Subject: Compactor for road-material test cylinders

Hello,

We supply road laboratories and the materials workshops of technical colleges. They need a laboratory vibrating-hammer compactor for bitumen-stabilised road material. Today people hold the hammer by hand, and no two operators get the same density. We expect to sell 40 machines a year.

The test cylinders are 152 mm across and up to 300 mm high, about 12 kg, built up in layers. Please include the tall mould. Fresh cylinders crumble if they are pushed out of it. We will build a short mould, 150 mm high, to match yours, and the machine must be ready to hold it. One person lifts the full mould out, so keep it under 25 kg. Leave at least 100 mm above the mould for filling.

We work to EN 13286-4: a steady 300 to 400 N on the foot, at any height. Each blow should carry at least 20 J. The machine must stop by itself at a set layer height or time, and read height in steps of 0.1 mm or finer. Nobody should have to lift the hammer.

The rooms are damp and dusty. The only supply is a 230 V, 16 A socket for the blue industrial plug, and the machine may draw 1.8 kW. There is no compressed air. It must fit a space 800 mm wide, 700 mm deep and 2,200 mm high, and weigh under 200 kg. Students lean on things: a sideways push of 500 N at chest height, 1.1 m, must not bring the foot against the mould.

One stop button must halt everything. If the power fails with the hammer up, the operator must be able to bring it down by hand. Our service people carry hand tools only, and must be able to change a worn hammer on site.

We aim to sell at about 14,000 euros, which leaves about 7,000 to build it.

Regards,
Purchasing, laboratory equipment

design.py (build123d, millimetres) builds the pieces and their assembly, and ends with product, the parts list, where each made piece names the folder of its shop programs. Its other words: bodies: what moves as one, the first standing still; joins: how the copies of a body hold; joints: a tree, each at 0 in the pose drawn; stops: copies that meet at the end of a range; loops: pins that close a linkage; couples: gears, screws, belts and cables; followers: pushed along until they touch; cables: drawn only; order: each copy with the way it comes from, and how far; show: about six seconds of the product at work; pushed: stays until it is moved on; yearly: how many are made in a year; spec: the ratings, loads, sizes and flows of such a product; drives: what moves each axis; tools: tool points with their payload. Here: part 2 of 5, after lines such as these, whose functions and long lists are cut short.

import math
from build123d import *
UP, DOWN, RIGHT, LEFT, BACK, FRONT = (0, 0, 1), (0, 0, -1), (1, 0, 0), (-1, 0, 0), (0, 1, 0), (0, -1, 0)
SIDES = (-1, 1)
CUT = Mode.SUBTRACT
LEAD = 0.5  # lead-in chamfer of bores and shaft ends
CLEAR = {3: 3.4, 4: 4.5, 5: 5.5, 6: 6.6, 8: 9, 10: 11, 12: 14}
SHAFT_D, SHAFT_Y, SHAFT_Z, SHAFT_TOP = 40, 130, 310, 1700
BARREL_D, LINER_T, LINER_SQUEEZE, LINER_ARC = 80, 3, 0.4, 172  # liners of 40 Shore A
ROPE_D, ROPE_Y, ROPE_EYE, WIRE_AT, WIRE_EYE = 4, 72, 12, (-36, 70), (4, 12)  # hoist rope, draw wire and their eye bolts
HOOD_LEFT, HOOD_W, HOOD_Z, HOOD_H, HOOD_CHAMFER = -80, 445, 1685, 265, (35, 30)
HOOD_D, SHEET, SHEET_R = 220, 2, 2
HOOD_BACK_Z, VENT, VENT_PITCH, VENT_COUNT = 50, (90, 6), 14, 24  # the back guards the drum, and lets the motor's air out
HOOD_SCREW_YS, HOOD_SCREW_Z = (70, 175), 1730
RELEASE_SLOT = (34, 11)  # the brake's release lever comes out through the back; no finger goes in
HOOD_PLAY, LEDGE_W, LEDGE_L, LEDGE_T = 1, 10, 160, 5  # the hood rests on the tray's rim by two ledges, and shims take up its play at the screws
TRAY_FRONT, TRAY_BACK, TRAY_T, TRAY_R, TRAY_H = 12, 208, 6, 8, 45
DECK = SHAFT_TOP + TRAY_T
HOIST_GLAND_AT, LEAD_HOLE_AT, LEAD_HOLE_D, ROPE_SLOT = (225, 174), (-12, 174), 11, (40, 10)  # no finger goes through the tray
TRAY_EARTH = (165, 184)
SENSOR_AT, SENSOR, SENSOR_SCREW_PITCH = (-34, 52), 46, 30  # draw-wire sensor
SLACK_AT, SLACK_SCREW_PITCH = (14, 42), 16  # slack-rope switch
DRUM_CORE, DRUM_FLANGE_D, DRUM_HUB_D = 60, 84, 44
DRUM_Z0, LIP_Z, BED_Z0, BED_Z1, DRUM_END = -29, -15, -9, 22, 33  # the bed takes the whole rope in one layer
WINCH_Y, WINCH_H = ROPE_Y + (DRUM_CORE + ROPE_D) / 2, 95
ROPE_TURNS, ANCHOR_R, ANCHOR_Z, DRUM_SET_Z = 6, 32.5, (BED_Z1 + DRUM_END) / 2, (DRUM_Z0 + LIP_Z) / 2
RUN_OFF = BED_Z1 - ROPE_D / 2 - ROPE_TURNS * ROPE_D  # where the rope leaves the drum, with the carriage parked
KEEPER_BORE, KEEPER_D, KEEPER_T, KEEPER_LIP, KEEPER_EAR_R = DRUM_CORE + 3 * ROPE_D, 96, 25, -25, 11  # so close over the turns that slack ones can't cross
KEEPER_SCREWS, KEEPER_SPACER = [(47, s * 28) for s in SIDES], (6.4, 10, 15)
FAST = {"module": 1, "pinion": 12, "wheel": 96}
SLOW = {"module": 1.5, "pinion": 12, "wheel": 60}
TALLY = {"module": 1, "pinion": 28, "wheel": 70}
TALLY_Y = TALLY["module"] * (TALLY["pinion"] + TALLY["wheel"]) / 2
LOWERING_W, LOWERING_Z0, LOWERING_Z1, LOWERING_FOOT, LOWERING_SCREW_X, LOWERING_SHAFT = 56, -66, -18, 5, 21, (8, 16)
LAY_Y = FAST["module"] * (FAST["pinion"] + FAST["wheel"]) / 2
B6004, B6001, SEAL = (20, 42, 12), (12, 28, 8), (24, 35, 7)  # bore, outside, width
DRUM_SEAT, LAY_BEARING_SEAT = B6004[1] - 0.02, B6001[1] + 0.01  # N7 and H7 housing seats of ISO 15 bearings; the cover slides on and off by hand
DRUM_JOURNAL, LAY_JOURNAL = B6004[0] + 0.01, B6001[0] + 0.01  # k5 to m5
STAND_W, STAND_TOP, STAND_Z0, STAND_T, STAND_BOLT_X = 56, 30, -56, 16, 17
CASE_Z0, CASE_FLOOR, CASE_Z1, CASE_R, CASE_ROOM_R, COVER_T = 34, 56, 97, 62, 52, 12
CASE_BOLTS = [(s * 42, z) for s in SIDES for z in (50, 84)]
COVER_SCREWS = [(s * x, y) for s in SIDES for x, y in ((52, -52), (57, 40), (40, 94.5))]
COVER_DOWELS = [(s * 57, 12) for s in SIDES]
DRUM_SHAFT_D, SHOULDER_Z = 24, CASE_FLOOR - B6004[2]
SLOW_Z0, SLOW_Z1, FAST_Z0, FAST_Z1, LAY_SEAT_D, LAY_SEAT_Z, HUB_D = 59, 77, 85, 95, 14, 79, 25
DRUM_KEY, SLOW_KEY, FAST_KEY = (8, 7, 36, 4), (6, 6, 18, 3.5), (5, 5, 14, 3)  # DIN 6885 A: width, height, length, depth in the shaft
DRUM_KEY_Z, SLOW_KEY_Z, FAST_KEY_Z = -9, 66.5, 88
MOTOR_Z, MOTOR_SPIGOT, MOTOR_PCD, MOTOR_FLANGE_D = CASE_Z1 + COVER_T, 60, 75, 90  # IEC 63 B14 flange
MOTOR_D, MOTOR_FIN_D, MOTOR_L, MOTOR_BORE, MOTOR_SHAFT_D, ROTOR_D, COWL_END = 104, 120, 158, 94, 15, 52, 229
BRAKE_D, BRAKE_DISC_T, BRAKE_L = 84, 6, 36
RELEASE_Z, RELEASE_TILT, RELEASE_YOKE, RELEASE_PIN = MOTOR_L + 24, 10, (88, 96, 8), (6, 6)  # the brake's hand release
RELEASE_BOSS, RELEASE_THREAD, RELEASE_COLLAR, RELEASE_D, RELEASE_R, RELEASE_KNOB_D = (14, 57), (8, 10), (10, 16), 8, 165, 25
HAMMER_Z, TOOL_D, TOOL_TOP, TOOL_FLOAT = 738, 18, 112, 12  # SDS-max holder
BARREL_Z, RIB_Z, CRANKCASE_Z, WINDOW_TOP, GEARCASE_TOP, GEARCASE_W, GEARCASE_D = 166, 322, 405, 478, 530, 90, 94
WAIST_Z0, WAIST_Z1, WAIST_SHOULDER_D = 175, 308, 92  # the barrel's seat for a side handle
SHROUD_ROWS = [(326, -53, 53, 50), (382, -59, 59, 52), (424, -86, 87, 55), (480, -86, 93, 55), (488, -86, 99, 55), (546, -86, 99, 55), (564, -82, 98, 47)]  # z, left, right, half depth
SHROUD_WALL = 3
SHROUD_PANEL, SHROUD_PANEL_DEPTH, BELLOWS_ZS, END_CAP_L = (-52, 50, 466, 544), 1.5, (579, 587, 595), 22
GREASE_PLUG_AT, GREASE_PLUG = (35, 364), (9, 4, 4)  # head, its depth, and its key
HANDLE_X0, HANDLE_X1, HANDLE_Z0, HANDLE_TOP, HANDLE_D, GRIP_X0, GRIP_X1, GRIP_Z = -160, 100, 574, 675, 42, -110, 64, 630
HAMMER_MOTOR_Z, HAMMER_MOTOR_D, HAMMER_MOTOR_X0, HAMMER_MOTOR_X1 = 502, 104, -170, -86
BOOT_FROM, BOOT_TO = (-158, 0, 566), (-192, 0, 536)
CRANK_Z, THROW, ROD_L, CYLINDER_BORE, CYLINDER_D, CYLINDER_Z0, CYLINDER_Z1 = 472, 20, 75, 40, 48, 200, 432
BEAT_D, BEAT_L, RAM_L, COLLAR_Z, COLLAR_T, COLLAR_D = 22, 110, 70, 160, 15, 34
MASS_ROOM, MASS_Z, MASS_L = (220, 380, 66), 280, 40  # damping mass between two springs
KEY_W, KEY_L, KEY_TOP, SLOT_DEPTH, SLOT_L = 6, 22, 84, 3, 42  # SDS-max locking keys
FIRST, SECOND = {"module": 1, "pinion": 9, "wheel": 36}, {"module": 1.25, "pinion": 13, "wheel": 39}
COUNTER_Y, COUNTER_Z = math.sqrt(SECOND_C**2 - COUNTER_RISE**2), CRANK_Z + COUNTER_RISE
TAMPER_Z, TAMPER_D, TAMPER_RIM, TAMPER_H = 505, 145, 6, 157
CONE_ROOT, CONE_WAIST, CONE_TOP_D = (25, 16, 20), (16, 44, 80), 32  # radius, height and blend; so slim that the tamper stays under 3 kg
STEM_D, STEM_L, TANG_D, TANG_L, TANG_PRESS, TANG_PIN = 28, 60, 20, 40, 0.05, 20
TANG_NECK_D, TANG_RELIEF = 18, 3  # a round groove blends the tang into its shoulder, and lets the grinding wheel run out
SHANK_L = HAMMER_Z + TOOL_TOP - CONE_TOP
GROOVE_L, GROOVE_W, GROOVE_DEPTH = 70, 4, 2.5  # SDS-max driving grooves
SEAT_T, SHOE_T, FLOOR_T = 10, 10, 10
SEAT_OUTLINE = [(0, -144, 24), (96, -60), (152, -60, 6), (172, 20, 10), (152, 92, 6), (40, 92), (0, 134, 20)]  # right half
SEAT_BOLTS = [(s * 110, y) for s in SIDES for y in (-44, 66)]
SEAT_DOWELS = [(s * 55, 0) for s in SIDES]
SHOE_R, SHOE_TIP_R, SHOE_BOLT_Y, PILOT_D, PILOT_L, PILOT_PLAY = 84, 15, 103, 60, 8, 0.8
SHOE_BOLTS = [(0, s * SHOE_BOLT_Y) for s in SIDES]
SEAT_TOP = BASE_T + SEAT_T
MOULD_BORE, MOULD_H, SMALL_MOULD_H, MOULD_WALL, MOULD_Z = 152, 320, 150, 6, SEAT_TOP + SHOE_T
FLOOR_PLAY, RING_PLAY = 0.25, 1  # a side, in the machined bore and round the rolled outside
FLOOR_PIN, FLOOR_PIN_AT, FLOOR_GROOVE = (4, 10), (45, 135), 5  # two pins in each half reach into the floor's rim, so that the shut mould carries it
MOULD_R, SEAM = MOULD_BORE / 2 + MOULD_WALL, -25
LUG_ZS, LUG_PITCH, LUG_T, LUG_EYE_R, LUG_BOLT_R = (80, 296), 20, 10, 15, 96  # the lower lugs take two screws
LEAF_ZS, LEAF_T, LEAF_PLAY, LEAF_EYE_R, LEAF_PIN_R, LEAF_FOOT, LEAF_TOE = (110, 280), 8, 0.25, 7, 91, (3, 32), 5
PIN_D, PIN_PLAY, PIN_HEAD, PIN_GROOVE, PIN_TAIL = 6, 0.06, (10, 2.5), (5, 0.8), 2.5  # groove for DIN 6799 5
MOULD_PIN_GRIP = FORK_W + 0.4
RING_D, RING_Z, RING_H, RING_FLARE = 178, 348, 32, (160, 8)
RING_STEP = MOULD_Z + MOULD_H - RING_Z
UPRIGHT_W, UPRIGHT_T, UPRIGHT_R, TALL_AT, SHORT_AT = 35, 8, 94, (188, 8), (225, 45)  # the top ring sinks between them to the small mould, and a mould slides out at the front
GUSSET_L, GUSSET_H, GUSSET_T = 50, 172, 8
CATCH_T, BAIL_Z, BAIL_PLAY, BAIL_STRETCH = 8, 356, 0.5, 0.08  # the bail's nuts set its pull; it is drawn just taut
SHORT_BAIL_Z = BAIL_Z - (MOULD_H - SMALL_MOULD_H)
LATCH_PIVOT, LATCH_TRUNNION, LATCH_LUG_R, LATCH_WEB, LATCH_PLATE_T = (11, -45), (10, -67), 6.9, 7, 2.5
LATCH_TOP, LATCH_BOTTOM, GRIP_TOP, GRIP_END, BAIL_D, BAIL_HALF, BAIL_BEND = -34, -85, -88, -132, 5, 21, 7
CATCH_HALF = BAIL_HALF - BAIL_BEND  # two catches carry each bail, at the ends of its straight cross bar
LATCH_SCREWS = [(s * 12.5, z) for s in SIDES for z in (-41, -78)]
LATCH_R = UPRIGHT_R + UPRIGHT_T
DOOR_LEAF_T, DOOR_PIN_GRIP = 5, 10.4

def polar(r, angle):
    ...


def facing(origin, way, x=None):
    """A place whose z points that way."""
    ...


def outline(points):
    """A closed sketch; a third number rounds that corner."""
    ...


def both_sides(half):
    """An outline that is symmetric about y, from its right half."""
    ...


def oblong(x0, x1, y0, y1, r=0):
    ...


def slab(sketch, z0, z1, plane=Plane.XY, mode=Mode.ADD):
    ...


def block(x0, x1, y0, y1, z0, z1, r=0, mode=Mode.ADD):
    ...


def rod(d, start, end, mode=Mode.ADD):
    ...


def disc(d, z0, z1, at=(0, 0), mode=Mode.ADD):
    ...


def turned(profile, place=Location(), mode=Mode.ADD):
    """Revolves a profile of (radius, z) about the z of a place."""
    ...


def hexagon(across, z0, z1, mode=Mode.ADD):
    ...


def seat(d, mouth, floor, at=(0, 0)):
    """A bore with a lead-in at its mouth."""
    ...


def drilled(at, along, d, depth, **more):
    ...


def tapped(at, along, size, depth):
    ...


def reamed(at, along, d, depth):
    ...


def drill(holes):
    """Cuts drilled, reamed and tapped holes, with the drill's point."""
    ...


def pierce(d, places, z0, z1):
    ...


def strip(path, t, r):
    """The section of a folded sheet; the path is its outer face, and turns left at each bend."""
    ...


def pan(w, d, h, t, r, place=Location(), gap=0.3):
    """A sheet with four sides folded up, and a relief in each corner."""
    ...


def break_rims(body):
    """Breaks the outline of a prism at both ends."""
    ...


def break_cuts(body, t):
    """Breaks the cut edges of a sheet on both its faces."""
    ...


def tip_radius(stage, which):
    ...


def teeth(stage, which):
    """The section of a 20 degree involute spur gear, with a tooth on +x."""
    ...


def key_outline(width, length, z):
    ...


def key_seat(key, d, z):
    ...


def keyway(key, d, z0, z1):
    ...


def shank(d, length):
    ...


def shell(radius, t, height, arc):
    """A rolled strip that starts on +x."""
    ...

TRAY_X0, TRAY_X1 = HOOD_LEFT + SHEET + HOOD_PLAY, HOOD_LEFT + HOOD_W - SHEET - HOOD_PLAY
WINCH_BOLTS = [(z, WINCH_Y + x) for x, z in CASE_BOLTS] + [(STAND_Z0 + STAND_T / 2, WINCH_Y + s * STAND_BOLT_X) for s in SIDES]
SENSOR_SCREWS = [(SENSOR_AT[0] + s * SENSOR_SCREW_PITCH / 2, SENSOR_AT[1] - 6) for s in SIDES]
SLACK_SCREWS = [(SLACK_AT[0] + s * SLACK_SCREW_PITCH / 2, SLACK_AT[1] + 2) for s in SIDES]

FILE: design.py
TRAY_HOLES = ([tapped((x, y, HOOD_SCREW_Z - SHAFT_TOP), way, 6, TRAY_T + 3) for x, way in ((TRAY_X0, RIGHT), (TRAY_X1, LEFT)) for y in HOOD_SCREW_YS]
              + [tapped((*HOIST_GLAND_AT, 0), UP, 16, TRAY_T + 4), reamed((*TRAY_EARTH, 0), UP, 5, TRAY_T + 2)] + [drilled((*at, 0), UP, CLEAR[4], TRAY_T + 2) for at in SENSOR_SCREWS + SLACK_SCREWS])


def make_head_tray():
    with BuildPart() as p:
        pan(TRAY_X1 - TRAY_X0, TRAY_BACK - TRAY_FRONT, TRAY_H, TRAY_T, TRAY_R, Pos((TRAY_X0 + TRAY_X1) / 2, (TRAY_FRONT + TRAY_BACK) / 2))
        with BuildSketch():
            with Locations((0, ROPE_Y)):
                SlotOverall(*ROPE_SLOT)
        extrude(amount=TRAY_T, mode=CUT)
        pierce(CLEAR[8], WINCH_BOLTS, 0, TRAY_T)
        pierce(8, [WIRE_AT], 0, TRAY_T)
        pierce(LEAD_HOLE_D + 4, [LEAD_HOLE_AT], 0, TRAY_T)
        drill(TRAY_HOLES)
    return p.part


def make_grommet():
    r = LEAD_HOLE_D / 2
    with BuildPart() as p:
        turned([(r, -2), (r + 2.5, -2), (r + 3, 0), (r + 2.1, 0), (r + 2.1, TRAY_T), (r + 3, TRAY_T), (r + 2.5, TRAY_T + 2), (r, TRAY_T + 2)])
    return p.part


HOOD_PATH = [(HOOD_W, 0), (HOOD_W, HOOD_H - HOOD_CHAMFER[1]), (HOOD_W - HOOD_CHAMFER[0], HOOD_H), (HOOD_CHAMFER[0], HOOD_H), (0, HOOD_H - HOOD_CHAMFER[1]), (0, 0)]


def make_hood(brushed=True):
    with BuildPart() as p:
        slab(strip(HOOD_PATH, SHEET, SHEET_R), SHEET - HOOD_D, -SHEET)
        for y in HOOD_SCREW_YS:
            rod(CLEAR[6], (0, HOOD_SCREW_Z - HOOD_Z, -y), (HOOD_W, HOOD_SCREW_Z - HOOD_Z, -y), CUT)
        if brushed:
            break_cuts(p, SHEET)
    return p.part


def hood_outline(bottom):
    return outline([(HOOD_W, bottom), *((*at, SHEET + SHEET_R) for at in HOOD_PATH[1:-1]), (0, bottom)])


def make_hood_front(brushed=True):
    with BuildPart() as p:
        slab(hood_outline(0), 0, SHEET)
        if brushed:
            break_cuts(p, SHEET)
    return p.part


def make_hood_back(brushed=True):
    swing = (HOOD_D - WINCH_Y) * math.tan(math.radians(RELEASE_TILT))
    with BuildPart() as p:
        slab(hood_outline(HOOD_BACK_Z), 0, SHEET)
        with BuildSketch():
            with Locations((HOOD_W / 2, HOOD_H - VENT[0])):
                with GridLocations(VENT_PITCH, 0, VENT_COUNT, 1):
                    SlotOverall(*VENT, rotation=90)
            with Locations((MOTOR_Z + RELEASE_Z + round(swing / 2) - HOOD_LEFT, DECK + WINCH_H - HOOD_Z)):
                SlotOverall(*RELEASE_SLOT)
        extrude(amount=SHEET, mode=CUT)
        if brushed:
            break_cuts(p, SHEET)
    return p.part


def make_hood_ledge():
    with BuildPart() as p:
        slab(outline([(0, -LEDGE_L / 2), (LEDGE_W, -LEDGE_L / 2, 4), (LEDGE_W, LEDGE_L / 2, 4), (0, LEDGE_L / 2)]), 0, LEDGE_T)
    return p.part


def make_wire_sensor():
    with BuildPart() as p:
        block(-SENSOR / 2, SENSOR / 2, -SENSOR / 2 + 4, SENSOR / 2, 0, SENSOR, 4)
        rod(24, (-SENSOR / 2, 0, SENSOR / 2), (-SENSOR / 2 - 12, 0, SENSOR / 2))
        pierce(4, [(x - SENSOR_AT[0], y - SENSOR_AT[1]) for x, y in SENSOR_SCREWS], 0, 10)
        pierce(3, [(WIRE_AT[0] - SENSOR_AT[0], WIRE_AT[1] - SENSOR_AT[1])], 0, 4)
    return p.part


def make_slack_switch():
    """Its roller lever is pressed in by the taut rope, and is wide enough to follow it along the drum."""
    x, y = RUN_OFF - SLACK_AT[0], ROPE_Y - ROPE_D / 2 - 6 - SLACK_AT[1]
    with BuildPart() as p:
        block(-13, 13, -10, 14, 0, 32, 2)
        block(x + 14, x + 18, 10, y + 3, 20, 28)
        rod(12, (x - 4, y, 24), (x + 14, y, 24))
        pierce(4, [(u - SLACK_AT[0], v - SLACK_AT[1]) for u, v in SLACK_SCREWS], 0, 10)
    return p.part


# Winch. Its gears run in grease; the cover and the motor's flange are set in liquid gasket, and the drum shaft has a lip seal


def stand_outline():
    return oblong(-STAND_W / 2, STAND_W / 2, -WINCH_H, STAND_TOP, 2)


STAND_HOLES = [tapped((s * STAND_BOLT_X, -WINCH_H, STAND_T / 2), BACK, 8, 18) for s in SIDES] + [tapped((s * LOWERING_SCREW_X, STAND_TOP, STAND_T / 2), FRONT, 5, 13) for s in SIDES]
SHOULDER_BORE = B6004[1] - 6


def make_bearing_stand():
    with BuildPart() as p:
        slab(stand_outline(), 0, STAND_T)
        seat(DRUM_SEAT, STAND_T, STAND_T - B6004[2])
        disc(SHOULDER_BORE, 0, STAND_T, mode=CUT)
        drill(STAND_HOLES)
    return p.part


LOWERING_SCREWS = [(s * LOWERING_SCREW_X, STAND_TOP + LOWERING_FOOT, STAND_Z0 + STAND_T / 2) for s in SIDES]


def make_lowering_limit():
    """Housing of the worm gear, cam and contact, with a recess for each screw; it stands on the bearing stand."""
    d, depth = LOWERING_SHAFT
    with BuildPart() as p:
        block(-LOWERING_W / 2, LOWERING_W / 2, STAND_TOP, STAND_TOP + LOWERING_W, LOWERING_Z0, LOWERING_Z1, 2)
        for x, y, z in LOWERING_SCREWS:
            block(x - 6, x + 6, y, y + LOWERING_W, z - 6, z + 6, mode=CUT)
            block(x, 2 * x, y, y + LOWERING_W, z - 6, z + 6, mode=CUT)
            rod(CLEAR[5], (x, STAND_TOP, z), (x, y, z), CUT)
        disc(d + 0.06, LOWERING_Z1 - depth, LOWERING_Z1, (0, TALLY_Y), CUT)
    return p.part


def make_lowering_pinion():
    d, depth = LOWERING_SHAFT
    with BuildPart() as p:
        disc(d, LOWERING_Z1 - depth + 0.2, LIP_Z)
        slab(teeth(TALLY, "pinion"), LIP_Z - LEAD, BED_Z0 - LEAD)
    return p.part


def case_outline(bottom, r):
    with BuildSketch() as sketch:
        add(outline(both_sides([(CASE_R, -bottom, r), (CASE_R, LAY_Y)])))
        with Locations((0, LAY_Y)):
            Circle(CASE_R)
    return sketch.sketch


def case_room():
    return key_outline(2 * CASE_ROOM_R, LAY_Y + 2 * CASE_ROOM_R, LAY_Y / 2)


CASE_FACE_HOLES = [tapped((*at, CASE_Z1), DOWN, 5, 15) for at in COVER_SCREWS] + [reamed((*at, CASE_Z1), DOWN, 5, 11) for at in COVER_DOWELS]
CASE_FOOT_HOLES = [tapped((x, -WINCH_H, z), BACK, 8, 18) for x, z in CASE_BOLTS]
CASE_KEEPER_HOLES = [tapped((*at, CASE_Z0), UP, 6, 15) for at in KEEPER_SCREWS]
RELIEF_D, SEALING_CAP_T = B6001[1] - 6, 4  # in the case it goes through, so that a punch backs the inner ring


def make_gear_case():
    with BuildPart() as p:
        slab(case_outline(WINCH_H, 3), CASE_Z0, CASE_Z1)
        slab(case_room(), CASE_FLOOR, CASE_Z1, mode=CUT)
        seat(DRUM_SEAT, CASE_FLOOR, SHOULDER_Z)
        seat(SEAL[1], CASE_Z0, SHOULDER_Z)
        seat(LAY_BEARING_SEAT, CASE_FLOOR, CASE_FLOOR - B6001[2], (0, LAY_Y))
        seat(RELIEF_D, CASE_Z0, CASE_FLOOR, (0, LAY_Y))
        drill(CASE_FACE_HOLES + CASE_FOOT_HOLES + CASE_KEEPER_HOLES)
    return p.part


def make_sealing_cap():
    with BuildPart() as p:
        disc(RELIEF_D + 0.2, 0, SEALING_CAP_T)
        disc(RELIEF_D - 4, 1.5, SEALING_CAP_T, mode=CUT)
    return p.part


MOTOR_SCREWS = [polar(MOTOR_PCD / 2, 45 + 90 * k) for k in range(4)]
MOTOR_COUNTERBORE, MOTOR_REGISTER = (10, 5.5), MOTOR_SPIGOT + 0.04
COVER_HOLES = [drilled((*at, 0), UP, CLEAR[5], COVER_T + 1) for at in COVER_SCREWS + MOTOR_SCREWS] + [reamed((*at, 0), UP, 5.02, COVER_T + 2) for at in COVER_DOWELS]


def make_gear_cover():
    with BuildPart() as p:
        slab(case_outline(CASE_R, 10), 0, COVER_T)
        seat(MOTOR_REGISTER, COVER_T, 0)
        seat(LAY_BEARING_SEAT, 0, B6001[2], (0, LAY_Y))
        disc(RELIEF_D, 0, B6001[2] + 1, (0, LAY_Y), CUT)
        pierce(MOTOR_COUNTERBORE[0], MOTOR_SCREWS, 0, MOTOR_COUNTERBORE[1])
        drill(COVER_HOLES)
    return p.part


DRUM_SHAFT_PROFILE = [(DRUM_JOURNAL / 2 - LEAD, STAND_Z0), (DRUM_JOURNAL / 2, STAND_Z0 + LEAD), (DRUM_JOURNAL / 2, STAND_Z0 + B6004[2]), (DRUM_SHAFT_D / 2 - LEAD, STAND_Z0 + B6004[2]),
                      (DRUM_SHAFT_D / 2, STAND_Z0 + B6004[2] + 1), (DRUM_SHAFT_D / 2, SHOULDER_Z - 1), (DRUM_SHAFT_D / 2 - LEAD, SHOULDER_Z), (DRUM_JOURNAL / 2, SHOULDER_Z),
                      (DRUM_JOURNAL / 2, SLOW_Z1 - LEAD), (DRUM_JOURNAL / 2 - LEAD, SLOW_Z1)]
DRUM_SHAFT_HOLES = [tapped((0, 0, STAND_Z0), UP, 8, 16), tapped((0, 0, SLOW_Z1), DOWN, 8, 16)]


def make_drum_shaft():
    with BuildPart() as p:
        turned([(0, STAND_Z0), *DRUM_SHAFT_PROFILE, (0, SLOW_Z1)])
        key_seat(DRUM_KEY, DRUM_SHAFT_D, DRUM_KEY_Z)
        key_seat(SLOW_KEY, B6004[0], SLOW_KEY_Z)
        drill(DRUM_SHAFT_HOLES)
    return p.part


HUB_PLAY = 0.04
DRUM_OUTSIDE = [(DRUM_HUB_D / 2 - LEAD, DRUM_Z0), (DRUM_HUB_D / 2, DRUM_Z0 + LEAD), (DRUM_HUB_D / 2, LIP_Z), (DRUM_CORE / 2, LIP_Z),
                (DRUM_CORE / 2, BED_Z1), (DRUM_FLANGE_D / 2, BED_Z1), (DRUM_FLANGE_D / 2, DRUM_END - LEAD), (DRUM_FLANGE_D / 2 - LEAD, DRUM_END)]
# The rope's bare end goes through the flange, where a screw in the rim pinches it
DRUM_HOLES = [drilled((0, ANCHOR_R, DRUM_END), DOWN, ROPE_D + 0.4, DRUM_END - BED_Z1 + 1), tapped((0, DRUM_FLANGE_D / 2, ANCHOR_Z), FRONT, 5, 14),
              tapped((DRUM_HUB_D / 2, 0, DRUM_SET_Z), LEFT, 6, 10)]


def hub_bore(d, z0, z1):
    r = (d + HUB_PLAY) / 2
    return [(r + LEAD, z1), (r, z1 - LEAD), (r, z0 + LEAD), (r + LEAD, z0)]


def make_drum():
    with BuildPart() as p:
        turned([(0, DRUM_Z0), *DRUM_OUTSIDE, (0, DRUM_END)])
        slab(teeth(TALLY, "wheel"), LIP_Z, BED_Z0)
        turned([(0, DRUM_END), *hub_bore(DRUM_SHAFT_D, DRUM_Z0, DRUM_END), (0, DRUM_Z0)], mode=CUT)
        keyway(DRUM_KEY, DRUM_SHAFT_D, DRUM_Z0, DRUM_END)
        drill(DRUM_HOLES)
    return p.part


def make_rope_coil():
    """The turns that lie on the drum, and the tail in the anchor hole."""
    r, last = (DRUM_CORE + ROPE_D) / 2, BED_Z1 - ROPE_D / 2
    with BuildPart() as p:
        with BuildSketch(Plane.XZ):
            with Locations(*[(r, RUN_OFF + k * ROPE_D) for k in range(ROPE_TURNS + 1)]):
                Circle(ROPE_D / 2)
            add(oblong(r - 0.6, r + 0.6, RUN_OFF, last))
        revolve(axis=Axis.Z)
        disc(ROPE_D - 0.2, last, DRUM_END - 1, (0, ANCHOR_R))
    return p.part


KEEPER_HOLES = [drilled((*at, KEEPER_T), DOWN, CLEAR[6], KEEPER_T + 2) for at in KEEPER_SCREWS]


def make_rope_keeper():
    """A ring round the drum's bed, open where the rope runs off."""
    with BuildPart() as p:
        disc(KEEPER_D, 0, KEEPER_T)
        for at in KEEPER_SCREWS:
            disc(2 * KEEPER_EAR_R, 0, KEEPER_T, at)
        disc(KEEPER_BORE, 0, KEEPER_T, mode=CUT)
        block(-KEEPER_D, KEEPER_LIP, -KEEPER_D, 0, 0, KEEPER_T, mode=CUT)
        drill(KEEPER_HOLES)
    return p.part


LAY_SEAT_R = LAY_SEAT_D / 2 + HUB_PLAY  # the fast wheel is pressed on
LAY_SHOULDER_Z = CASE_Z1 - 0.2  # the cover seats before its bearing meets this shoulder
LAY_Z0, LAY_Z1, PINION_Z0 = CASE_FLOOR - B6001[2], CASE_Z1 + B6001[2], SLOW_Z0 - 1
LAY_PROFILE = [(LAY_JOURNAL / 2 - LEAD, LAY_Z0), (LAY_JOURNAL / 2, LAY_Z0 + LEAD), (LAY_JOURNAL / 2, CASE_FLOOR), (7.5, CASE_FLOOR), (7.5, PINION_Z0), (tip_radius(SLOW, "pinion"), PINION_Z0), (tip_radius(SLOW, "pinion"), LAY_SEAT_Z),
               (LAY_SEAT_R, LAY_SEAT_Z), (LAY_SEAT_R, CASE_Z1 - 1), (LAY_SEAT_R - 0.3, LAY_SHOULDER_Z), (LAY_JOURNAL / 2, LAY_SHOULDER_Z), (LAY_JOURNAL / 2, LAY_Z1 - LEAD), (LAY_JOURNAL / 2 - LEAD, LAY_Z1)]


def make_layshaft():
    with BuildPart() as p:
        turned([(0, LAY_Z0), *((min(r, 7.5), z) for r, z in LAY_PROFILE[:4] + LAY_PROFILE[6:]), (0, LAY_Z1)])
        slab(teeth(SLOW, "pinion"), PINION_Z0, LAY_SEAT_Z)
        key_seat(FAST_KEY, LAY_SEAT_D, FAST_KEY_Z)
    return p.part


def make_slow_wheel():
    with BuildPart() as p:
        slab(teeth(SLOW, "wheel"), SLOW_Z0, SLOW_Z1)
        disc(HUB_D, CASE_FLOOR, SLOW_Z0)  # collar against the bearing's inner ring; the keyway slots right through it
        turned([(0, SLOW_Z1), *hub_bore(B6004[0], CASE_FLOOR, SLOW_Z1), (0, CASE_FLOOR)], mode=CUT)
        keyway(SLOW_KEY, B6004[0], CASE_FLOOR, SLOW_Z1)
    return p.part


def make_fast_wheel():
    with BuildPart() as p:
        slab(teeth(FAST, "wheel"), FAST_Z0, FAST_Z1)
        disc(HUB_D, LAY_SEAT_Z, FAST_Z0)
        turned([(0, FAST_Z1), *hub_bore(LAY_SEAT_D, LAY_SEAT_Z, FAST_Z1), (0, LAY_SEAT_Z)], mode=CUT)
        keyway(FAST_KEY, LAY_SEAT_D, LAY_SEAT_Z, FAST_Z1)
    return p.part


# Brake motor

STACK_Z0, STACK_Z1, MOTOR_BEARING = 48, 118, (MOTOR_SHAFT_D + 0.04, 35, 11)
MOTOR_BEARING_ZS = (6, MOTOR_L - 13)


def make_motor_frame():
    r = MOTOR_D / 2
    with BuildPart() as p:
        turned([(0, -3), (MOTOR_SPIGOT / 2 - LEAD, -3), (MOTOR_SPIGOT / 2, LEAD - 3), (MOTOR_SPIGOT / 2, 0), (MOTOR_FLANGE_D / 2, 0), (MOTOR_FLANGE_D / 2, 10), (r, 20), (r, MOTOR_L, 5), (0, MOTOR_L)])
        with BuildSketch(Plane.XY.offset(24)):
            with PolarLocations(r + 3, 20, 9):
                Rectangle(MOTOR_FIN_D - MOTOR_D - 6, 2.5)
        extrude(amount=MOTOR_L - 40)
        slab(oblong(-34, 34, -130, -40, 6), r - 14, r + 42, Plane((0, 0, 0), x_dir=RIGHT, z_dir=BACK))  # terminal and capacitor box
        block(-31, 31, r + 3, r + 39, 46, 124, mode=CUT)
        rod(8, (0, 0, STACK_Z1), (0, r + 4, STACK_Z1), CUT)
        disc(MOTOR_BORE, 24, MOTOR_L - 16, mode=CUT)
        disc(MOTOR_SHAFT_D + 0.4, -3, MOTOR_L, mode=CUT)
        disc(MOTOR_BEARING[1], MOTOR_BEARING_ZS[0], MOTOR_BEARING_ZS[1] + MOTOR_BEARING[2], mode=CUT)
        pierce(5, MOTOR_SCREWS, 0, 11)
    return p.part


def make_motor_stator():
    r = ROTOR_D / 2 + 0.3
    with BuildPart() as p:
        turned([(r, STACK_Z0), (r + 3, STACK_Z0), (r + 3, STACK_Z0 - 18, 5), (r + 16, STACK_Z0 - 18, 5), (r + 16, STACK_Z0), (MOTOR_BORE / 2, STACK_Z0), (MOTOR_BORE / 2, STACK_Z1),
                (r + 16, STACK_Z1), (r + 16, STACK_Z1 + 18, 5), (r + 3, STACK_Z1 + 18, 5), (r + 3, STACK_Z1), (r, STACK_Z1)])
    return p.part


def make_motor_rotor():
    with BuildPart() as p:
        disc(MOTOR_SHAFT_D, FAST_Z1 + 3 - MOTOR_Z, COWL_END - 8)
        disc(MOTOR_SHAFT_D + 4, MOTOR_BEARING_ZS[0] + MOTOR_BEARING[2], MOTOR_BEARING_ZS[1])
        disc(ROTOR_D, STACK_Z0, STACK_Z1)
        slab(teeth(FAST, "pinion"), FAST_Z0 - LEAD - MOTOR_Z, FAST_Z1 + 3 - MOTOR_Z)
    return p.part


def make_motor_brake():
    """Coil body and pressure plate, on three spacers round the disc."""
    with BuildPart() as p:
        disc(BRAKE_D, MOTOR_L + BRAKE_DISC_T + 0.2, MOTOR_L + BRAKE_L)
        for k in range(3):
            disc(8, MOTOR_L, MOTOR_L + BRAKE_DISC_T + 1, polar(36, 120 * k))
        disc(MOTOR_SHAFT_D + 8, MOTOR_L, MOTOR_L + BRAKE_L, mode=CUT)
        turned([(40, MOTOR_L + 12), (43, MOTOR_L + 12), (43, MOTOR_L + 13), (40, MOTOR_L + 13)], mode=CUT)
        for s in SIDES:
            rod(RELEASE_PIN[0] + 0.1, (0, s * (BRAKE_D / 2 - RELEASE_PIN[1] - 0.2), RELEASE_Z), (0, s * BRAKE_D, RELEASE_Z), CUT)
    return p.part


def make_release_yoke():
    """It tilts about y, and draws the pressure plate off the disc against the brake's springs."""
    (bore, outside, w), (boss, top), (d, length) = RELEASE_YOKE, RELEASE_BOSS, RELEASE_THREAD
    with BuildPart() as p:
        disc(outside, -w / 2, w / 2)
        disc(bore, -w / 2, w / 2, mode=CUT)
        block(-outside, -w / 2, -outside, outside, -w, w, mode=CUT)
        for s in SIDES:
            rod(RELEASE_PIN[0], (0, s * (BRAKE_D / 2 - RELEASE_PIN[1]), 0), (0, s * (bore / 2 + 1), 0))
        rod(boss, (bore / 2 + LEAD, 0, 0), (top, 0, 0))
        rod(d, (top - length - 2, 0, 0), (top, 0, 0), CUT)
    return p.part


def make_release_lever():
    """It lets the carriage down without power; z starts at its shoulder."""
    (collar, length), reach = RELEASE_COLLAR, RELEASE_R - RELEASE_BOSS[1]
    with BuildPart() as p:
        turned(shank(*RELEASE_THREAD) + [(collar / 2, 0), (collar / 2, length), (RELEASE_D / 2, length + 4), (RELEASE_D / 2, reach), (0, reach)])
        with Locations((0, 0, reach)):
            Sphere(RELEASE_KNOB_D / 2)
    return p.part


def make_fan(d, bore, width, blades):
    with BuildPart() as p:
        disc(d, 0, 2)
        disc(bore + 10, 0, width)
        with BuildSketch():
            with PolarLocations(0.3 * d, blades):
                Rectangle(0.38 * d, 1.6)
        extrude(amount=width)
        disc(bore, 0, width, mode=CUT)
    return p.part

def make_motor_cowl():
    r, z, half, tilt = MOTOR_FIN_D / 2, MOTOR_L - 14, RELEASE_COLLAR[0] / 2, math.radians(RELEASE_TILT)
    with BuildPart() as p:
        turned([(r - 1, z), (r, z), (r, COWL_END, 10), (0, COWL_END), (0, COWL_END - 1), (r - 1, COWL_END - 1, 9)])
        for k in range(4):
            rod(8, (*polar(MOTOR_D / 2, 45 + 90 * k), z + 4.5), (*polar(r - 0.6, 45 + 90 * k), z + 4.5))
        block(r - 4, r + 1, -half - LEAD, half + LEAD, RELEASE_Z - half, RELEASE_Z + r * math.tan(tilt) + half / math.cos(tilt), mode=CUT)  # the release lever's gate
        with BuildSketch(Plane.XY.offset(COWL_END - 1)):
            with GridLocations(11, 40, 7, 2):
                SlotOverall(34, 6, rotation=90)
            Circle(r - 12, mode=Mode.INTERSECT)
        extrude(amount=1, mode=CUT)
    return p.part


BOTTOM_WALL_X, GEAR_WALL_X = (-78, -66), (-36, -24)  # the two bearing walls, along the crank
CRANK_D, COUNTER_D, ARMATURE_D, ARMATURE_CORE_D, FIELD_D = 15, 8, 12, 52, 88
CRANK_BEARING, CRANK_NEEDLES, ARMATURE_BEARING = (CRANK_D + 0.04, 32, 9), (CRANK_D + 0.04, 21, 9), (ARMATURE_D + 0.04, 28, 8)
HOLDER_FLANGE_Z, HOLDER_SCREW_R, HOLDER_SPIGOT_D = 156, 32, 50
HOLDER_SCREWS = [polar(HOLDER_SCREW_R, 60 * k) for k in range(6)]
DAMPER_Z = COLLAR_Z + COLLAR_T + TOOL_FLOAT
RAM_Z = TOOL_TOP + BEAT_L


def along_x(d, x0, x1, y, z, mode=Mode.ADD):
    rod(d, (x0, y, z), (x1, y, z), mode)


def gearcase_outside():
    w, d, r, shoulder = GEARCASE_W / 2, GEARCASE_D / 2, BARREL_D / 2, WAIST_SHOULDER_D / 2
    with BuildPart() as p:
        turned([(0, BARREL_Z), (shoulder, BARREL_Z), (shoulder, WAIST_Z0), (r, WAIST_Z0), (r, WAIST_Z1), (shoulder, WAIST_Z1), (shoulder, WAIST_Z1 + 5), (r + 2, WAIST_Z1 + 9), (r + 2, RIB_Z), (0, RIB_Z)])
        block(-w, w, -d, d, RIB_Z, GEARCASE_TOP, 14)
        block(BOTTOM_WALL_X[0], 0, -34, d, CRANK_Z - 34, GEARCASE_TOP, 8)
        slab(outline(both_sides([(w - 1, CRANKCASE_Z), (w - 1, WINDOW_TOP - 1, 13)])), d - 14, d + 6, Plane.XZ)  # crank cover
    return p.part


def make_hammer_gearcase():
    d = GEARCASE_D / 2
    with BuildPart() as p:
        add(gearcase_outside())
        with BuildSketch(Plane.XZ.offset(d - 4)):
            with Locations((0, (RIB_Z + CRANKCASE_Z) / 2 + 2)):
                with GridLocations(22, 0, 3, 1):
                    SlotOverall(CRANKCASE_Z - RIB_Z - 14, 12, rotation=90)
        extrude(amount=5, mode=CUT)
        with BuildSketch(Plane.XZ.offset(d + 5)):  # flutes in the crank cover
            with Locations((0, (CRANKCASE_Z + WINDOW_TOP) / 2)):
                with GridLocations(22, 0, 3, 1):
                    SlotOverall(WINDOW_TOP - CRANKCASE_Z - 14, 4, rotation=90)
        extrude(amount=1, mode=CUT)
        rod(GREASE_PLUG[0] + 1, (GREASE_PLUG_AT[0], GREASE_PLUG[1] - d, GREASE_PLUG_AT[1]), (GREASE_PLUG_AT[0], -d, GREASE_PLUG_AT[1]), CUT)
        disc(HOLDER_SPIGOT_D, BARREL_Z, CYLINDER_Z0, mode=CUT)
        disc(CYLINDER_D, CYLINDER_Z0, CYLINDER_Z1, mode=CUT)
        disc(MASS_ROOM[2], *MASS_ROOM[:2], mode=CUT)
        block(GEAR_WALL_X[1], 32, -38, 38, CYLINDER_Z1, GEARCASE_TOP - 6, 6, CUT)
        block(BOTTOM_WALL_X[1], GEAR_WALL_X[0], -30, d - 4, CRANK_Z - 29, GEARCASE_TOP - 6, 2, CUT)
        along_x(CRANK_BEARING[1], *GEAR_WALL_X, 0, CRANK_Z, CUT)
        along_x(CRANK_NEEDLES[1], BOTTOM_WALL_X[0] + 2, BOTTOM_WALL_X[1], 0, CRANK_Z, CUT)
        along_x(COUNTER_D + 0.04, BOTTOM_WALL_X[0] + 3, GEAR_WALL_X[1] - 3, COUNTER_Y, COUNTER_Z, CUT)
        along_x(ARMATURE_BEARING[1], *BOTTOM_WALL_X, 0, HAMMER_MOTOR_Z, CUT)
        pierce(6, HOLDER_SCREWS, BARREL_Z, BARREL_Z + 14)
    return p.part


def make_hammer_grease_plug():
    head, depth, key = GREASE_PLUG
    with BuildPart() as p:
        turned([(0, 0), (head / 2, 0), (head / 2, depth - LEAD), (head / 2 - LEAD, depth), (0, depth)])
        hexagon(key, 1, depth, CUT)
    return p.part


def shroud_body(wall):
    """Flat in front and behind, with a facet toward each side."""
    rows = [(z - wall * (1 if k == len(SHROUD_ROWS) - 1 else k == 0), x0 + wall, x1 - wall, d - wall) for k, (z, x0, x1, d) in enumerate(SHROUD_ROWS)]
    face = GEARCASE_W / 2 + 5
    with BuildPart() as p:
        loft([Plane.XY.offset(z) * outline([(-min(face, -x0 - 7), -d, 6), (min(face, x1 - 7), -d, 6), (x1, 17 - d, 12), (x1, d, 14), (x0, d, 8), (x0, 17 - d, 12)]) for z, x0, x1, d in rows], ruled=True)
    return p.part


def make_hammer_shroud():
    top, w, front, (left, right, low, high) = SHROUD_ROWS[-1][0], GEARCASE_W / 2, SHROUD_ROWS[3][3], SHROUD_PANEL
    with BuildPart() as p:
        add(shroud_body(0))
        add(shroud_body(SHROUD_WALL), mode=CUT)
        slab(outline(both_sides([(w, RIB_Z), (w, WINDOW_TOP, 14)])), 20, 70, Plane.XZ, CUT)
        loft([Plane.XZ.offset(front + out) * oblong(left + k, right - k, low + k, high - k, 9 - k) for out, k in ((0.5, 0), (-SHROUD_PANEL_DEPTH, 5))], mode=CUT)  # sunk panel over the crank cover
        add(gearcase_outside(), mode=CUT)
        along_x(FIELD_D - 8, HAMMER_MOTOR_X1 - 1, BOTTOM_WALL_X[0] + 2, 0, HAMMER_MOTOR_Z, CUT)
        for k in range(-3, 4):  # the cooling air leaves at the back
            block(BOTTOM_WALL_X[0] + 2, BOTTOM_WALL_X[0] + 34, 50, 60, HAMMER_MOTOR_Z + 9 * k - 2, HAMMER_MOTOR_Z + 9 * k + 2, mode=CUT)
        for x0, x1 in ((HANDLE_X0 + 2, GRIP_X0), (GRIP_X1, HANDLE_X1 - 2)):  # the handle's two feet
            block(x0, x1, -HANDLE_D / 2 - 2, HANDLE_D / 2 + 2, top - 2, HANDLE_Z0, 8)
        block(HANDLE_X0 + 2, HAMMER_MOTOR_X1 + 4, -HANDLE_D / 2 - 6, HANDLE_D / 2 + 6, HAMMER_MOTOR_Z + HAMMER_MOTOR_D / 2, top, 8)
    return p.part


def make_hammer_motor_housing():
    r, x0, x1 = HAMMER_MOTOR_D / 2, HAMMER_MOTOR_X0, HAMMER_MOTOR_X1
    axis = facing((0, 0, HAMMER_MOTOR_Z), RIGHT, BACK)
    with BuildPart() as p:
        turned([(0, x0), (r - 9, x0, 8), (r - 1, x0 + 26, 30), (r, x1), (0, x1)], axis)
        turned([(r - 4, x0 + END_CAP_L), (r + 1, x0 + END_CAP_L), (r + 1, x0 + END_CAP_L + 1.5), (r - 4, x0 + END_CAP_L + 1.5)], axis, CUT)  # seam of the brush cap
        turned([(r - 2, x1 - 2), (r + 1, x1 - 2), (r + 1, x1), (r - 2, x1)], axis, CUT)  # seam toward the shroud
        slab(oblong(-26, 26, HAMMER_MOTOR_Z - r - 20, HAMMER_MOTOR_Z - r + 12, 6), x0 + 28, x1 - 2, Plane.YZ)  # room of the speed board
        slab(oblong(-22, 22, HAMMER_MOTOR_Z - r - 17, HAMMER_MOTOR_Z - r - 2), x0 + 31, x1 - 5, Plane.YZ, CUT)
        block(x1 - 14, x1 - 6, -8, 8, HAMMER_MOTOR_Z - r - 3, HAMMER_MOTOR_Z, mode=CUT)  # the board sees the magnet in the fan
        turned([(0, x0 + 3), (ARMATURE_BEARING[1] / 2, x0 + 3), (ARMATURE_BEARING[1] / 2, x0 + 12), (38, x0 + 12), (FIELD_D / 2, x0 + 28), (FIELD_D / 2, x1), (0, x1)], axis, CUT)
        with BuildSketch(Plane(axis).offset(x0)):
            with PolarLocations(27, 12):
                SlotOverall(14, 4)
        extrude(amount=14, mode=CUT)
    return p.part


def make_hammer_handle():
    with BuildPart() as p:
        with BuildSketch(Plane.XZ):
            add(outline([(HANDLE_X0, HANDLE_Z0), (GRIP_X0, HANDLE_Z0), (GRIP_X0, GRIP_Z, 12), (GRIP_X1, GRIP_Z, 12), (GRIP_X1, HANDLE_Z0), (HANDLE_X1, HANDLE_Z0), (HANDLE_X1, HANDLE_TOP - 12, 24),
                         (-15, HANDLE_TOP + 2, 400), (HANDLE_X0 + 18, HANDLE_TOP - 12, 26), (HANDLE_X0, GRIP_Z - 8, 40)]))
        extrude(amount=HANDLE_D / 2, both=True)
        fillet([e for e in p.edges() if abs(abs(e.center().Y) - HANDLE_D / 2) < 0.01 and e.center().Z > HANDLE_Z0 + 1], 11)
        for x0, x1 in ((HANDLE_X0, GRIP_X0), (GRIP_X1, HANDLE_X1)):  # bellows over the handle's two dampers
            for z in BELLOWS_ZS:
                block(x0 - 2, x1 + 2, -HANDLE_D / 2 - 2, HANDLE_D / 2 + 2, z, z + 5, 13)
        along_x(24, GRIP_X0 - 14, GRIP_X1 + 4, 0, (GRIP_Z + HANDLE_TOP) / 2 - 3, CUT)
        disc(16, HANDLE_Z0, (GRIP_Z + HANDLE_TOP) / 2 - 3, (GRIP_X0 - 16, 0), CUT)
    return p.part


def make_hammer_switch():
    with BuildPart() as p:
        slab(outline([(4, 0), (52, 0), (50, 4), (22, 6, 20), (14, 11, 3), (6, 5)]), -9, 9, Plane.XZ)
    return p.part


def make_hammer_boot():
    length = math.dist(BOOT_FROM, BOOT_TO)
    with BuildPart() as p:
        turned([(0, 0), (11, 0), (10, 14), (6, length), (0, length)], facing(BOOT_FROM, Vector(BOOT_TO) - Vector(BOOT_FROM), BACK))
        block(HANDLE_X0 + 2, 0, -20, 20, 0, HANDLE_TOP, mode=CUT)
        block(HANDLE_X0, 0, -20, 20, HANDLE_Z0, HANDLE_TOP, mode=CUT)
        block(HAMMER_MOTOR_X0, 0, -20, 20, 0, HAMMER_MOTOR_Z + HAMMER_MOTOR_D / 2 - 3, mode=CUT)
    return p.part


def make_hammer_field():
    with BuildPart() as p:
        disc(FIELD_D, -138, -104)
        disc(FIELD_D - 14, -144, -98)
        disc(ARMATURE_CORE_D + 1, -144, -98, mode=CUT)
    return p.part


def make_hammer_armature():
    with BuildPart() as p:
        disc(ARMATURE_D, HAMMER_MOTOR_X0 + 3.5, BOTTOM_WALL_X[1] + 1)
        turned([(0, -158), (13, -158), (13, -146), (22, -143), (22, -138), (ARMATURE_CORE_D / 2, -138), (ARMATURE_CORE_D / 2, -104), (22, -104), (22, -97, 3), (8, -97), (8, BOTTOM_WALL_X[0] + 2), (0, BOTTOM_WALL_X[0] + 2)])
        slab(teeth(FIRST, "pinion"), BOTTOM_WALL_X[1] + 1, -54)
    return p.part


def make_hammer_brush():
    with BuildPart() as p:
        block(13.05, 33, -7, 7, -158, -148)
    return p.part


def make_hammer_board():
    with BuildPart() as p:
        block(-20, 20, -22, 22, 0, 1.6)
        block(-14, -4, -12, 4, 1.6, 7)
        disc(12, 1.6, 12, (8, 8))
    return p.part


def make_hammer_countershaft():
    with BuildPart() as p:
        disc(COUNTER_D, BOTTOM_WALL_X[0] + 3.1, GEAR_WALL_X[1] - 3.1)
        slab(teeth(FIRST, "wheel"), -63, -55)
        slab(teeth(SECOND, "pinion"), -55, -38)
    return p.part


def make_hammer_crank():
    with BuildPart() as p:
        disc(CRANK_D, BOTTOM_WALL_X[0] + 2.5, -20)
        disc(CRANK_D + 5, GEAR_WALL_X[1], -20)
        disc(2 * THROW + 16, -20, -6.2)
        disc(12, -7, 6.2, (THROW, 0))
        disc(16, 6.2, 8, (THROW, 0))
        slab(teeth(SECOND, "wheel"), -51, -39)
    return p.part


def make_hammer_rod():
    with BuildPart() as p:
        disc(24, -6, 6)
        disc(18, -6, 6, (ROD_L, 0))
        block(0, ROD_L, -5, 5, -4, 4)
        pierce(12.06, [(0, 0)], -6, 6)
        pierce(10.06, [(ROD_L, 0)], -6, 6)
    return p.part


def sealed_plunger(z0, z1, groove):
    """A 40 mm plunger with the groove of a 33 x 3.5 O-ring."""
    r = CYLINDER_BORE / 2 - 0.04
    return [(0, z0), (r - 1, z0), (r, z0 + 1), (r, groove - 2.4), (17, groove - 2.4), (17, groove + 2.4), (r, groove + 2.4), (r, z1 - 1), (r - 1, z1), (0, z1)]


PISTON_GROOVE, RAM_GROOVE = -16, RAM_L - 8


def make_hammer_piston():
    with BuildPart() as p:
        turned(sealed_plunger(-22, 12, PISTON_GROOVE))
        block(-6.2, 6.2, -14, 14, -11, 12, mode=CUT)
        along_x(10, -10, 10, 0, 0)
    return p.part


def make_hammer_ram():
    with BuildPart() as p:
        turned(sealed_plunger(0, RAM_L, RAM_GROOVE))
        turned([(20, 12), (17, 15), (17, 45), (20, 48)], mode=CUT)
    return p.part


def make_hammer_cylinder():
    with BuildPart() as p:
        disc(CYLINDER_D, CYLINDER_Z0, CYLINDER_Z1)
        disc(CYLINDER_BORE, CYLINDER_Z0, CYLINDER_Z1, mode=CUT)
        for k in range(3):  # idling ports, and vents under the ram
            for d, z in ((3, RAM_Z + RAM_L + 2), (8, RAM_Z + 6)):
                rod(d, (*polar(CYLINDER_D, 60 * k + 30), z), (*polar(-CYLINDER_D, 60 * k + 30), z), CUT)
    return p.part


def make_hammer_beat_piece():
    r, z = BEAT_D / 2, COLLAR_Z - TOOL_TOP
    with BuildPart() as p:
        turned([(0, 0), (r - 2, 0), (r, 2), (r, z), (COLLAR_D / 2, z), (COLLAR_D / 2, z + COLLAR_T), (r, z + COLLAR_T), (r, BEAT_L - 2), (r - 2, BEAT_L), (0, BEAT_L)])
    return p.part


def tool_key_outline(width, length):
    return key_outline(width, length, KEY_TOP - length / 2)


def make_hammer_tool_holder():
    with BuildPart() as p:
        turned([(TOOL_D / 2 + 1, 16), (14, 16), (14, 108), (22, 116), (22, HOLDER_FLANGE_Z), (38, HOLDER_FLANGE_Z), (38, BARREL_Z), (HOLDER_SPIGOT_D / 2, BARREL_Z), (HOLDER_SPIGOT_D / 2, DAMPER_Z), (COLLAR_D / 2 + 0.2, DAMPER_Z),
                (COLLAR_D / 2 + 0.2, COLLAR_Z - 3), (BEAT_D / 2 + 0.04, COLLAR_Z - 3), (BEAT_D / 2 + 0.04, TOOL_TOP - 4), (TOOL_D / 2 + 0.04, TOOL_TOP - 4), (TOOL_D / 2 + 0.04, 17)])
        slab(tool_key_outline(KEY_W, KEY_L), -15, 15, Plane.YZ, CUT)
        block(-GROOVE_W / 2 + 0.2, GROOVE_W / 2 - 0.2, TOOL_D / 2 - GROOVE_DEPTH + 0.3, 10, TOOL_TOP - 50, TOOL_TOP - 6)  # driving rib
        pierce(6, HOLDER_SCREWS, HOLDER_FLANGE_Z, BARREL_Z)
    return p.part


def make_hammer_key():
    with BuildPart() as p:
        slab(tool_key_outline(KEY_W - 0.1, KEY_L), TOOL_D / 2 - SLOT_DEPTH + 0.2, 13.6, Plane.YZ)
    return p.part


def make_hammer_nose():
    with BuildPart() as p:
        turned([(TOOL_D / 2 + 0.1, 0), (19, 0, 8), (33, 22, 40), (37, 52, 20), (35, 63, 3), (29, 66), (24, 66), (24, KEY_TOP - KEY_L), (14, KEY_TOP - KEY_L), (14, 16), (TOOL_D / 2 + 0.1, 16)])
    return p.part


def make_hammer_lock_sleeve():
    with BuildPart() as p:
        turned([(24, 66), (29, 66), (29, 72, 2), (37, 79, 6), (37, 91, 6), (29, 98, 2), (29, 108), (24, 108)])
    return p.part


def make_hammer_collar():
    with BuildPart() as p:
        turned([(14, 108), (34, 108, 3), (44, 117, 8), (45, 150), (46.5, 154), (46.5, BARREL_Z, 2), (38, BARREL_Z), (40, 148), (39, 122), (24, 116), (22, 116)])
    return p.part


# Tamper

TAMPER_PROFILE = [(TAMPER_D / 2 - LEAD, 0), (TAMPER_D / 2, LEAD), (TAMPER_D / 2, TAMPER_RIM - LEAD), (TAMPER_D / 2 - LEAD, TAMPER_RIM), CONE_ROOT, CONE_WAIST,
                  (CONE_TOP_D / 2, TAMPER_H - LEAD), (CONE_TOP_D / 2 - LEAD, TAMPER_H)]
TAMPER_HOLES = [drilled((-CONE_TOP_D / 2 - 5, 0, TAMPER_H - TANG_PIN), RIGHT, 6, CONE_TOP_D + 12)]
TANG_FLOOR = TAMPER_H - TANG_L - 3
TANG_SEAT = [(TANG_D / 2 + LEAD, TAMPER_H), (TANG_D / 2, TAMPER_H - LEAD), (TANG_D / 2, TANG_FLOOR, 0.8)]


def make_tamper_foot():
    with BuildPart() as p:
        turned([(0, 0), *TAMPER_PROFILE, *TANG_SEAT, (0, TANG_FLOOR)])
        drill(TAMPER_HOLES)
    return p.part


SHANK_PROFILE = [(TANG_D / 2 - 1, -TANG_L), ((TANG_D + TANG_PRESS) / 2, 2 - TANG_L), ((TANG_D + TANG_PRESS) / 2, 0, 0.8), (STEM_D / 2, 0), (STEM_D / 2, STEM_L - 8), (TOOL_D / 2, STEM_L, 6), (TOOL_D / 2, SHANK_L - 1.5), (TOOL_D / 2 - 1.5, SHANK_L)]
SHANK_HOLES = [drilled((-TANG_D / 2 - 1, 0, -TANG_PIN), RIGHT, 6.5, TANG_D + 4)]  # clear of the pin: the blows go through the shoulder
SLOT_Z = SHANK_L - TOOL_TOP + KEY_TOP - SLOT_L / 2
GROOVES = [(1, 0), (-1, -3.5), (-1, 3.5)]  # side and offset


def make_tamper_shank():
    with BuildPart() as p:
        turned([(0, -TANG_L), *SHANK_PROFILE, (0, SHANK_L)])
        with BuildSketch(Plane.XZ):
            with Locations(((TANG_NECK_D + STEM_D) / 2, -TANG_RELIEF / 2)):
                SlotOverall(STEM_D, TANG_RELIEF)
        revolve(axis=Axis.Z, mode=CUT)
        for s in SIDES:
            slab(key_outline(KEY_W, SLOT_L, SLOT_Z), TOOL_D / 2 - SLOT_DEPTH, TOOL_D, Plane((0, 0, 0), x_dir=(0, s, 0), z_dir=(s, 0, 0)), CUT)
        for s, shift in GROOVES:
            slab(key_outline(GROOVE_W, 2 * GROOVE_L, SHANK_L), TOOL_D / 2 - GROOVE_DEPTH, TOOL_D, Plane((shift, 0, 0), x_dir=(-s, 0, 0), z_dir=(0, s, 0)), CUT)
        drill(SHANK_HOLES)
    return p.part


# Seat and mould

SEAT_HOLES = [drilled((*at, SEAT_T), DOWN, 8.2, SEAT_T + 2) for at in SEAT_DOWELS]
SHOE_HOLES = [drilled((*at, SHOE_T), DOWN, 8.2, SHOE_T + 2) for at in SEAT_DOWELS]


def seat_outline():
    with BuildSketch() as sketch:
        add(outline(both_sides(SEAT_OUTLINE)))
        with Locations(*SEAT_BOLTS, *SHOE_BOLTS):
            Circle(CLEAR[10] / 2, mode=CUT)
    return sketch.sketch


def make_seat_plate():
    with BuildPart() as p:
        slab(seat_outline(), 0, SEAT_T)
        break_rims(p)
        drill(SEAT_HOLES)
    return p.part


def upright_holes(bail_z):
    return [tapped((UPRIGHT_T, y, bail_z + z - SEAT_TOP), LEFT, 4, UPRIGHT_T + 2) for y, z in LATCH_SCREWS]


def make_upright(bail_z):
    with BuildPart() as p:
        block(0, UPRIGHT_T, -UPRIGHT_W / 2, UPRIGHT_W / 2, 0, bail_z + LATCH_TOP - SEAT_TOP)
        drill(upright_holes(bail_z))
    return p.part


def make_tall_upright():
    return make_upright(BAIL_Z)


def make_short_upright():
    return make_upright(SHORT_BAIL_Z)


def make_gusset():
    with BuildPart() as p:
        slab(outline([(6, 0), (GUSSET_L, 0), (GUSSET_L, 8), (8, GUSSET_H), (0, GUSSET_H), (0, 6)]), 0, GUSSET_T)
    return p.part


def make_mould_shoe():
    angle = math.degrees(math.asin((SHOE_R - SHOE_TIP_R) / SHOE_BOLT_Y))
    (x, y), (u, v) = polar(SHOE_R, angle), polar(SHOE_TIP_R, angle)
    with BuildPart() as p:
        with BuildSketch():
            Circle(SHOE_R)
            with Locations(*SHOE_BOLTS):
                Circle(SHOE_TIP_R)
            add(outline(both_sides([(u, -SHOE_BOLT_Y - v), (x, -y), (x, y), (u, SHOE_BOLT_Y + v)])))
        extrude(amount=SHOE_T)
        pierce(PILOT_D + PILOT_PLAY, [(0, 0)], 0, SHOE_T)
        pierce(CLEAR[10], SHOE_BOLTS, 0, SHOE_T)
        drill(SHOE_HOLES)
    return p.part


FLOOR_R, FLOOR_GROOVE_R = MOULD_BORE / 2 - FLOOR_PLAY, MOULD_R - FLOOR_PIN[1] - 1
FLOOR_PROFILE = [(PILOT_D / 2 - 1, -PILOT_L), (PILOT_D / 2, 1 - PILOT_L), (PILOT_D / 2, 0, 0.5), (FLOOR_R - LEAD, 0), (FLOOR_R, LEAD), (FLOOR_R, FLOOR_T - LEAD), (FLOOR_R - LEAD, FLOOR_T)]


def make_floor_disc():
    with BuildPart() as p:
        turned([(0, -PILOT_L), *FLOOR_PROFILE, (0, FLOOR_T)])
        with BuildSketch(Plane.XZ):
            with Locations((MOULD_R, FLOOR_T / 2)):
                SlotOverall(2 * (MOULD_R - FLOOR_GROOVE_R), FLOOR_GROOVE)
        revolve(axis=Axis.Z, mode=CUT)
    return p.part


MOULD_HOLES = [reamed((*polar(MOULD_R, angle), FLOOR_T / 2), (*polar(-1, angle), 0), FLOOR_PIN[0], MOULD_WALL + 2) for angle in FLOOR_PIN_AT]


def make_mould_half():
    with BuildPart() as p:
        shell(MOULD_BORE / 2, MOULD_WALL, MOULD_H, 180)
        drill(MOULD_HOLES)
    return p.part


def lug_holes(threaded, screws):
    return [tapped(at, DOWN, 8, LUG_T + 3) if threaded else drilled(at, DOWN, CLEAR[8], LUG_T + 2) for at in [(0, k * LUG_PITCH, LUG_T) for k in range(screws)]]


def make_lug(threaded, screws):
    root, top = MOULD_R - LUG_BOLT_R, (screws - 1) * LUG_PITCH + LUG_EYE_R
    with BuildPart() as p:
        slab(outline([(root, -LUG_EYE_R), (LUG_EYE_R, -LUG_EYE_R, LUG_EYE_R - 1), (LUG_EYE_R, top, LUG_EYE_R - 1), (root, top)]), 0, LUG_T)
        drill(lug_holes(threaded, screws))
    return p.part


def make_seam_lug():
    return make_lug(False, 1)


def make_tapped_seam_lug():
    return make_lug(True, 1)


def make_double_lug():
    return make_lug(False, 2)


def make_tapped_double_lug():
    return make_lug(True, 2)


LEAF_HOLES = [reamed((LEAF_PIN_R, 0, LEAF_T), DOWN, PIN_D, LEAF_T + 2)]


def make_hinge_leaf():
    """About the mould's axis; the pin stands on +x, and the foot lies on the wall toward +y."""
    toe = polar(MOULD_R + LEAF_TOE, LEAF_FOOT[1])
    flank = Vector(toe) - Vector(LEAF_PIN_R, 0)
    x, y = polar(LEAF_EYE_R, math.degrees(math.atan2(flank.Y, flank.X) - math.acos(LEAF_EYE_R / flank.length)))
    with BuildPart() as p:
        with BuildSketch():
            add(outline([(LEAF_PIN_R - LEAF_EYE_R, 0), (LEAF_PIN_R + x, y), toe, polar(MOULD_R - 2, LEAF_FOOT[1]), polar(MOULD_R - 2, LEAF_FOOT[0])]))
            with Locations((LEAF_PIN_R, 0)):
                Circle(LEAF_EYE_R)
            Circle(MOULD_R, mode=CUT)
        extrude(amount=LEAF_T)
        drill(LEAF_HOLES)
    return p.part


def pin_profile(grip):
    r, end = (PIN_D - PIN_PLAY) / 2, -grip - PIN_GROOVE[1] - PIN_TAIL
    return [(r - LEAD, end), (r, end + LEAD), (r, 0), (PIN_HEAD[0] / 2, 0), (PIN_HEAD[0] / 2, PIN_HEAD[1])]


def make_headed_pin(grip):
    profile = pin_profile(grip)
    with BuildPart() as p:
        turned([(0, profile[0][1]), *profile, (0, PIN_HEAD[1])])
        turned([(PIN_GROOVE[0] / 2, -grip), (PIN_D, -grip), (PIN_D, -grip - PIN_GROOVE[1]), (PIN_GROOVE[0] / 2, -grip - PIN_GROOVE[1])], mode=CUT)
    return p.part


def make_mould_pin():
    return make_headed_pin(MOULD_PIN_GRIP)


def make_hinge_pin():
    return make_headed_pin(DOOR_PIN_GRIP)


RING_OUTSIDE = [(RING_D / 2 - 1, RING_H), (RING_D / 2, RING_H - 1), (RING_D / 2, 1), (RING_D / 2 - 1, 0)]
RING_STEP_BORE = [(MOULD_R + RING_PLAY + 1, 0), (MOULD_R + RING_PLAY, 1), (MOULD_R + RING_PLAY, RING_STEP), (MOULD_BORE / 2, RING_STEP)]
RING_MOUTH = [(MOULD_BORE / 2, RING_H - RING_FLARE[1]), (RING_FLARE[0] / 2, RING_H)]


def make_top_ring():
    with BuildPart() as p:
        turned(RING_OUTSIDE + RING_STEP_BORE + RING_MOUTH)
    return p.part


def make_catch():
    """The origin is the middle of the bail that lies in its seat."""
    back = math.sqrt((RING_D / 2) ** 2 - (CATCH_HALF - CATCH_T) ** 2) - LATCH_R - LATCH_TRUNNION[0]
    r, top, rise = BAIL_D / 2 + BAIL_PLAY, RING_Z + RING_H - BAIL_Z, BAIL_PLAY - BAIL_STRETCH
    with BuildPart() as p:
        with BuildSketch():
            add(outline([(back, -14, 2), (2, -14, 6), (r + 7, -4, 4), (r + 7, 3, 2), (r + 1.5, 3), (r, rise), (-r, rise), (-r, top, 1), (back, top)]))
            with Locations((0, rise)):
                Circle(r, mode=CUT)
        extrude(amount=CATCH_T)
    return p.part


def across_y(sketch, y0, y1, mode=Mode.ADD):
    slab(sketch, -y1, -y0, Plane.XZ, mode)


def latch_pin(d, at, half, mode=Mode.ADD):
    rod(d, (at[0], -half, at[1]), (at[0], half, at[1]), mode)


def make_latch_base():
    x, z = LATCH_PIVOT
    with BuildPart() as p:
        block(0, LATCH_PLATE_T, -UPRIGHT_W / 2, UPRIGHT_W / 2, LATCH_BOTTOM, LATCH_TOP)
        block(0, x, -5, 5, z - LATCH_LUG_R, z + LATCH_LUG_R)
        latch_pin(2 * LATCH_LUG_R, LATCH_PIVOT, 5)
        latch_pin(5, LATCH_PIVOT, 9)
        for y, height in LATCH_SCREWS:
            rod(CLEAR[4], (0, y, height), (LATCH_PLATE_T, y, height), CUT)
    return p.part
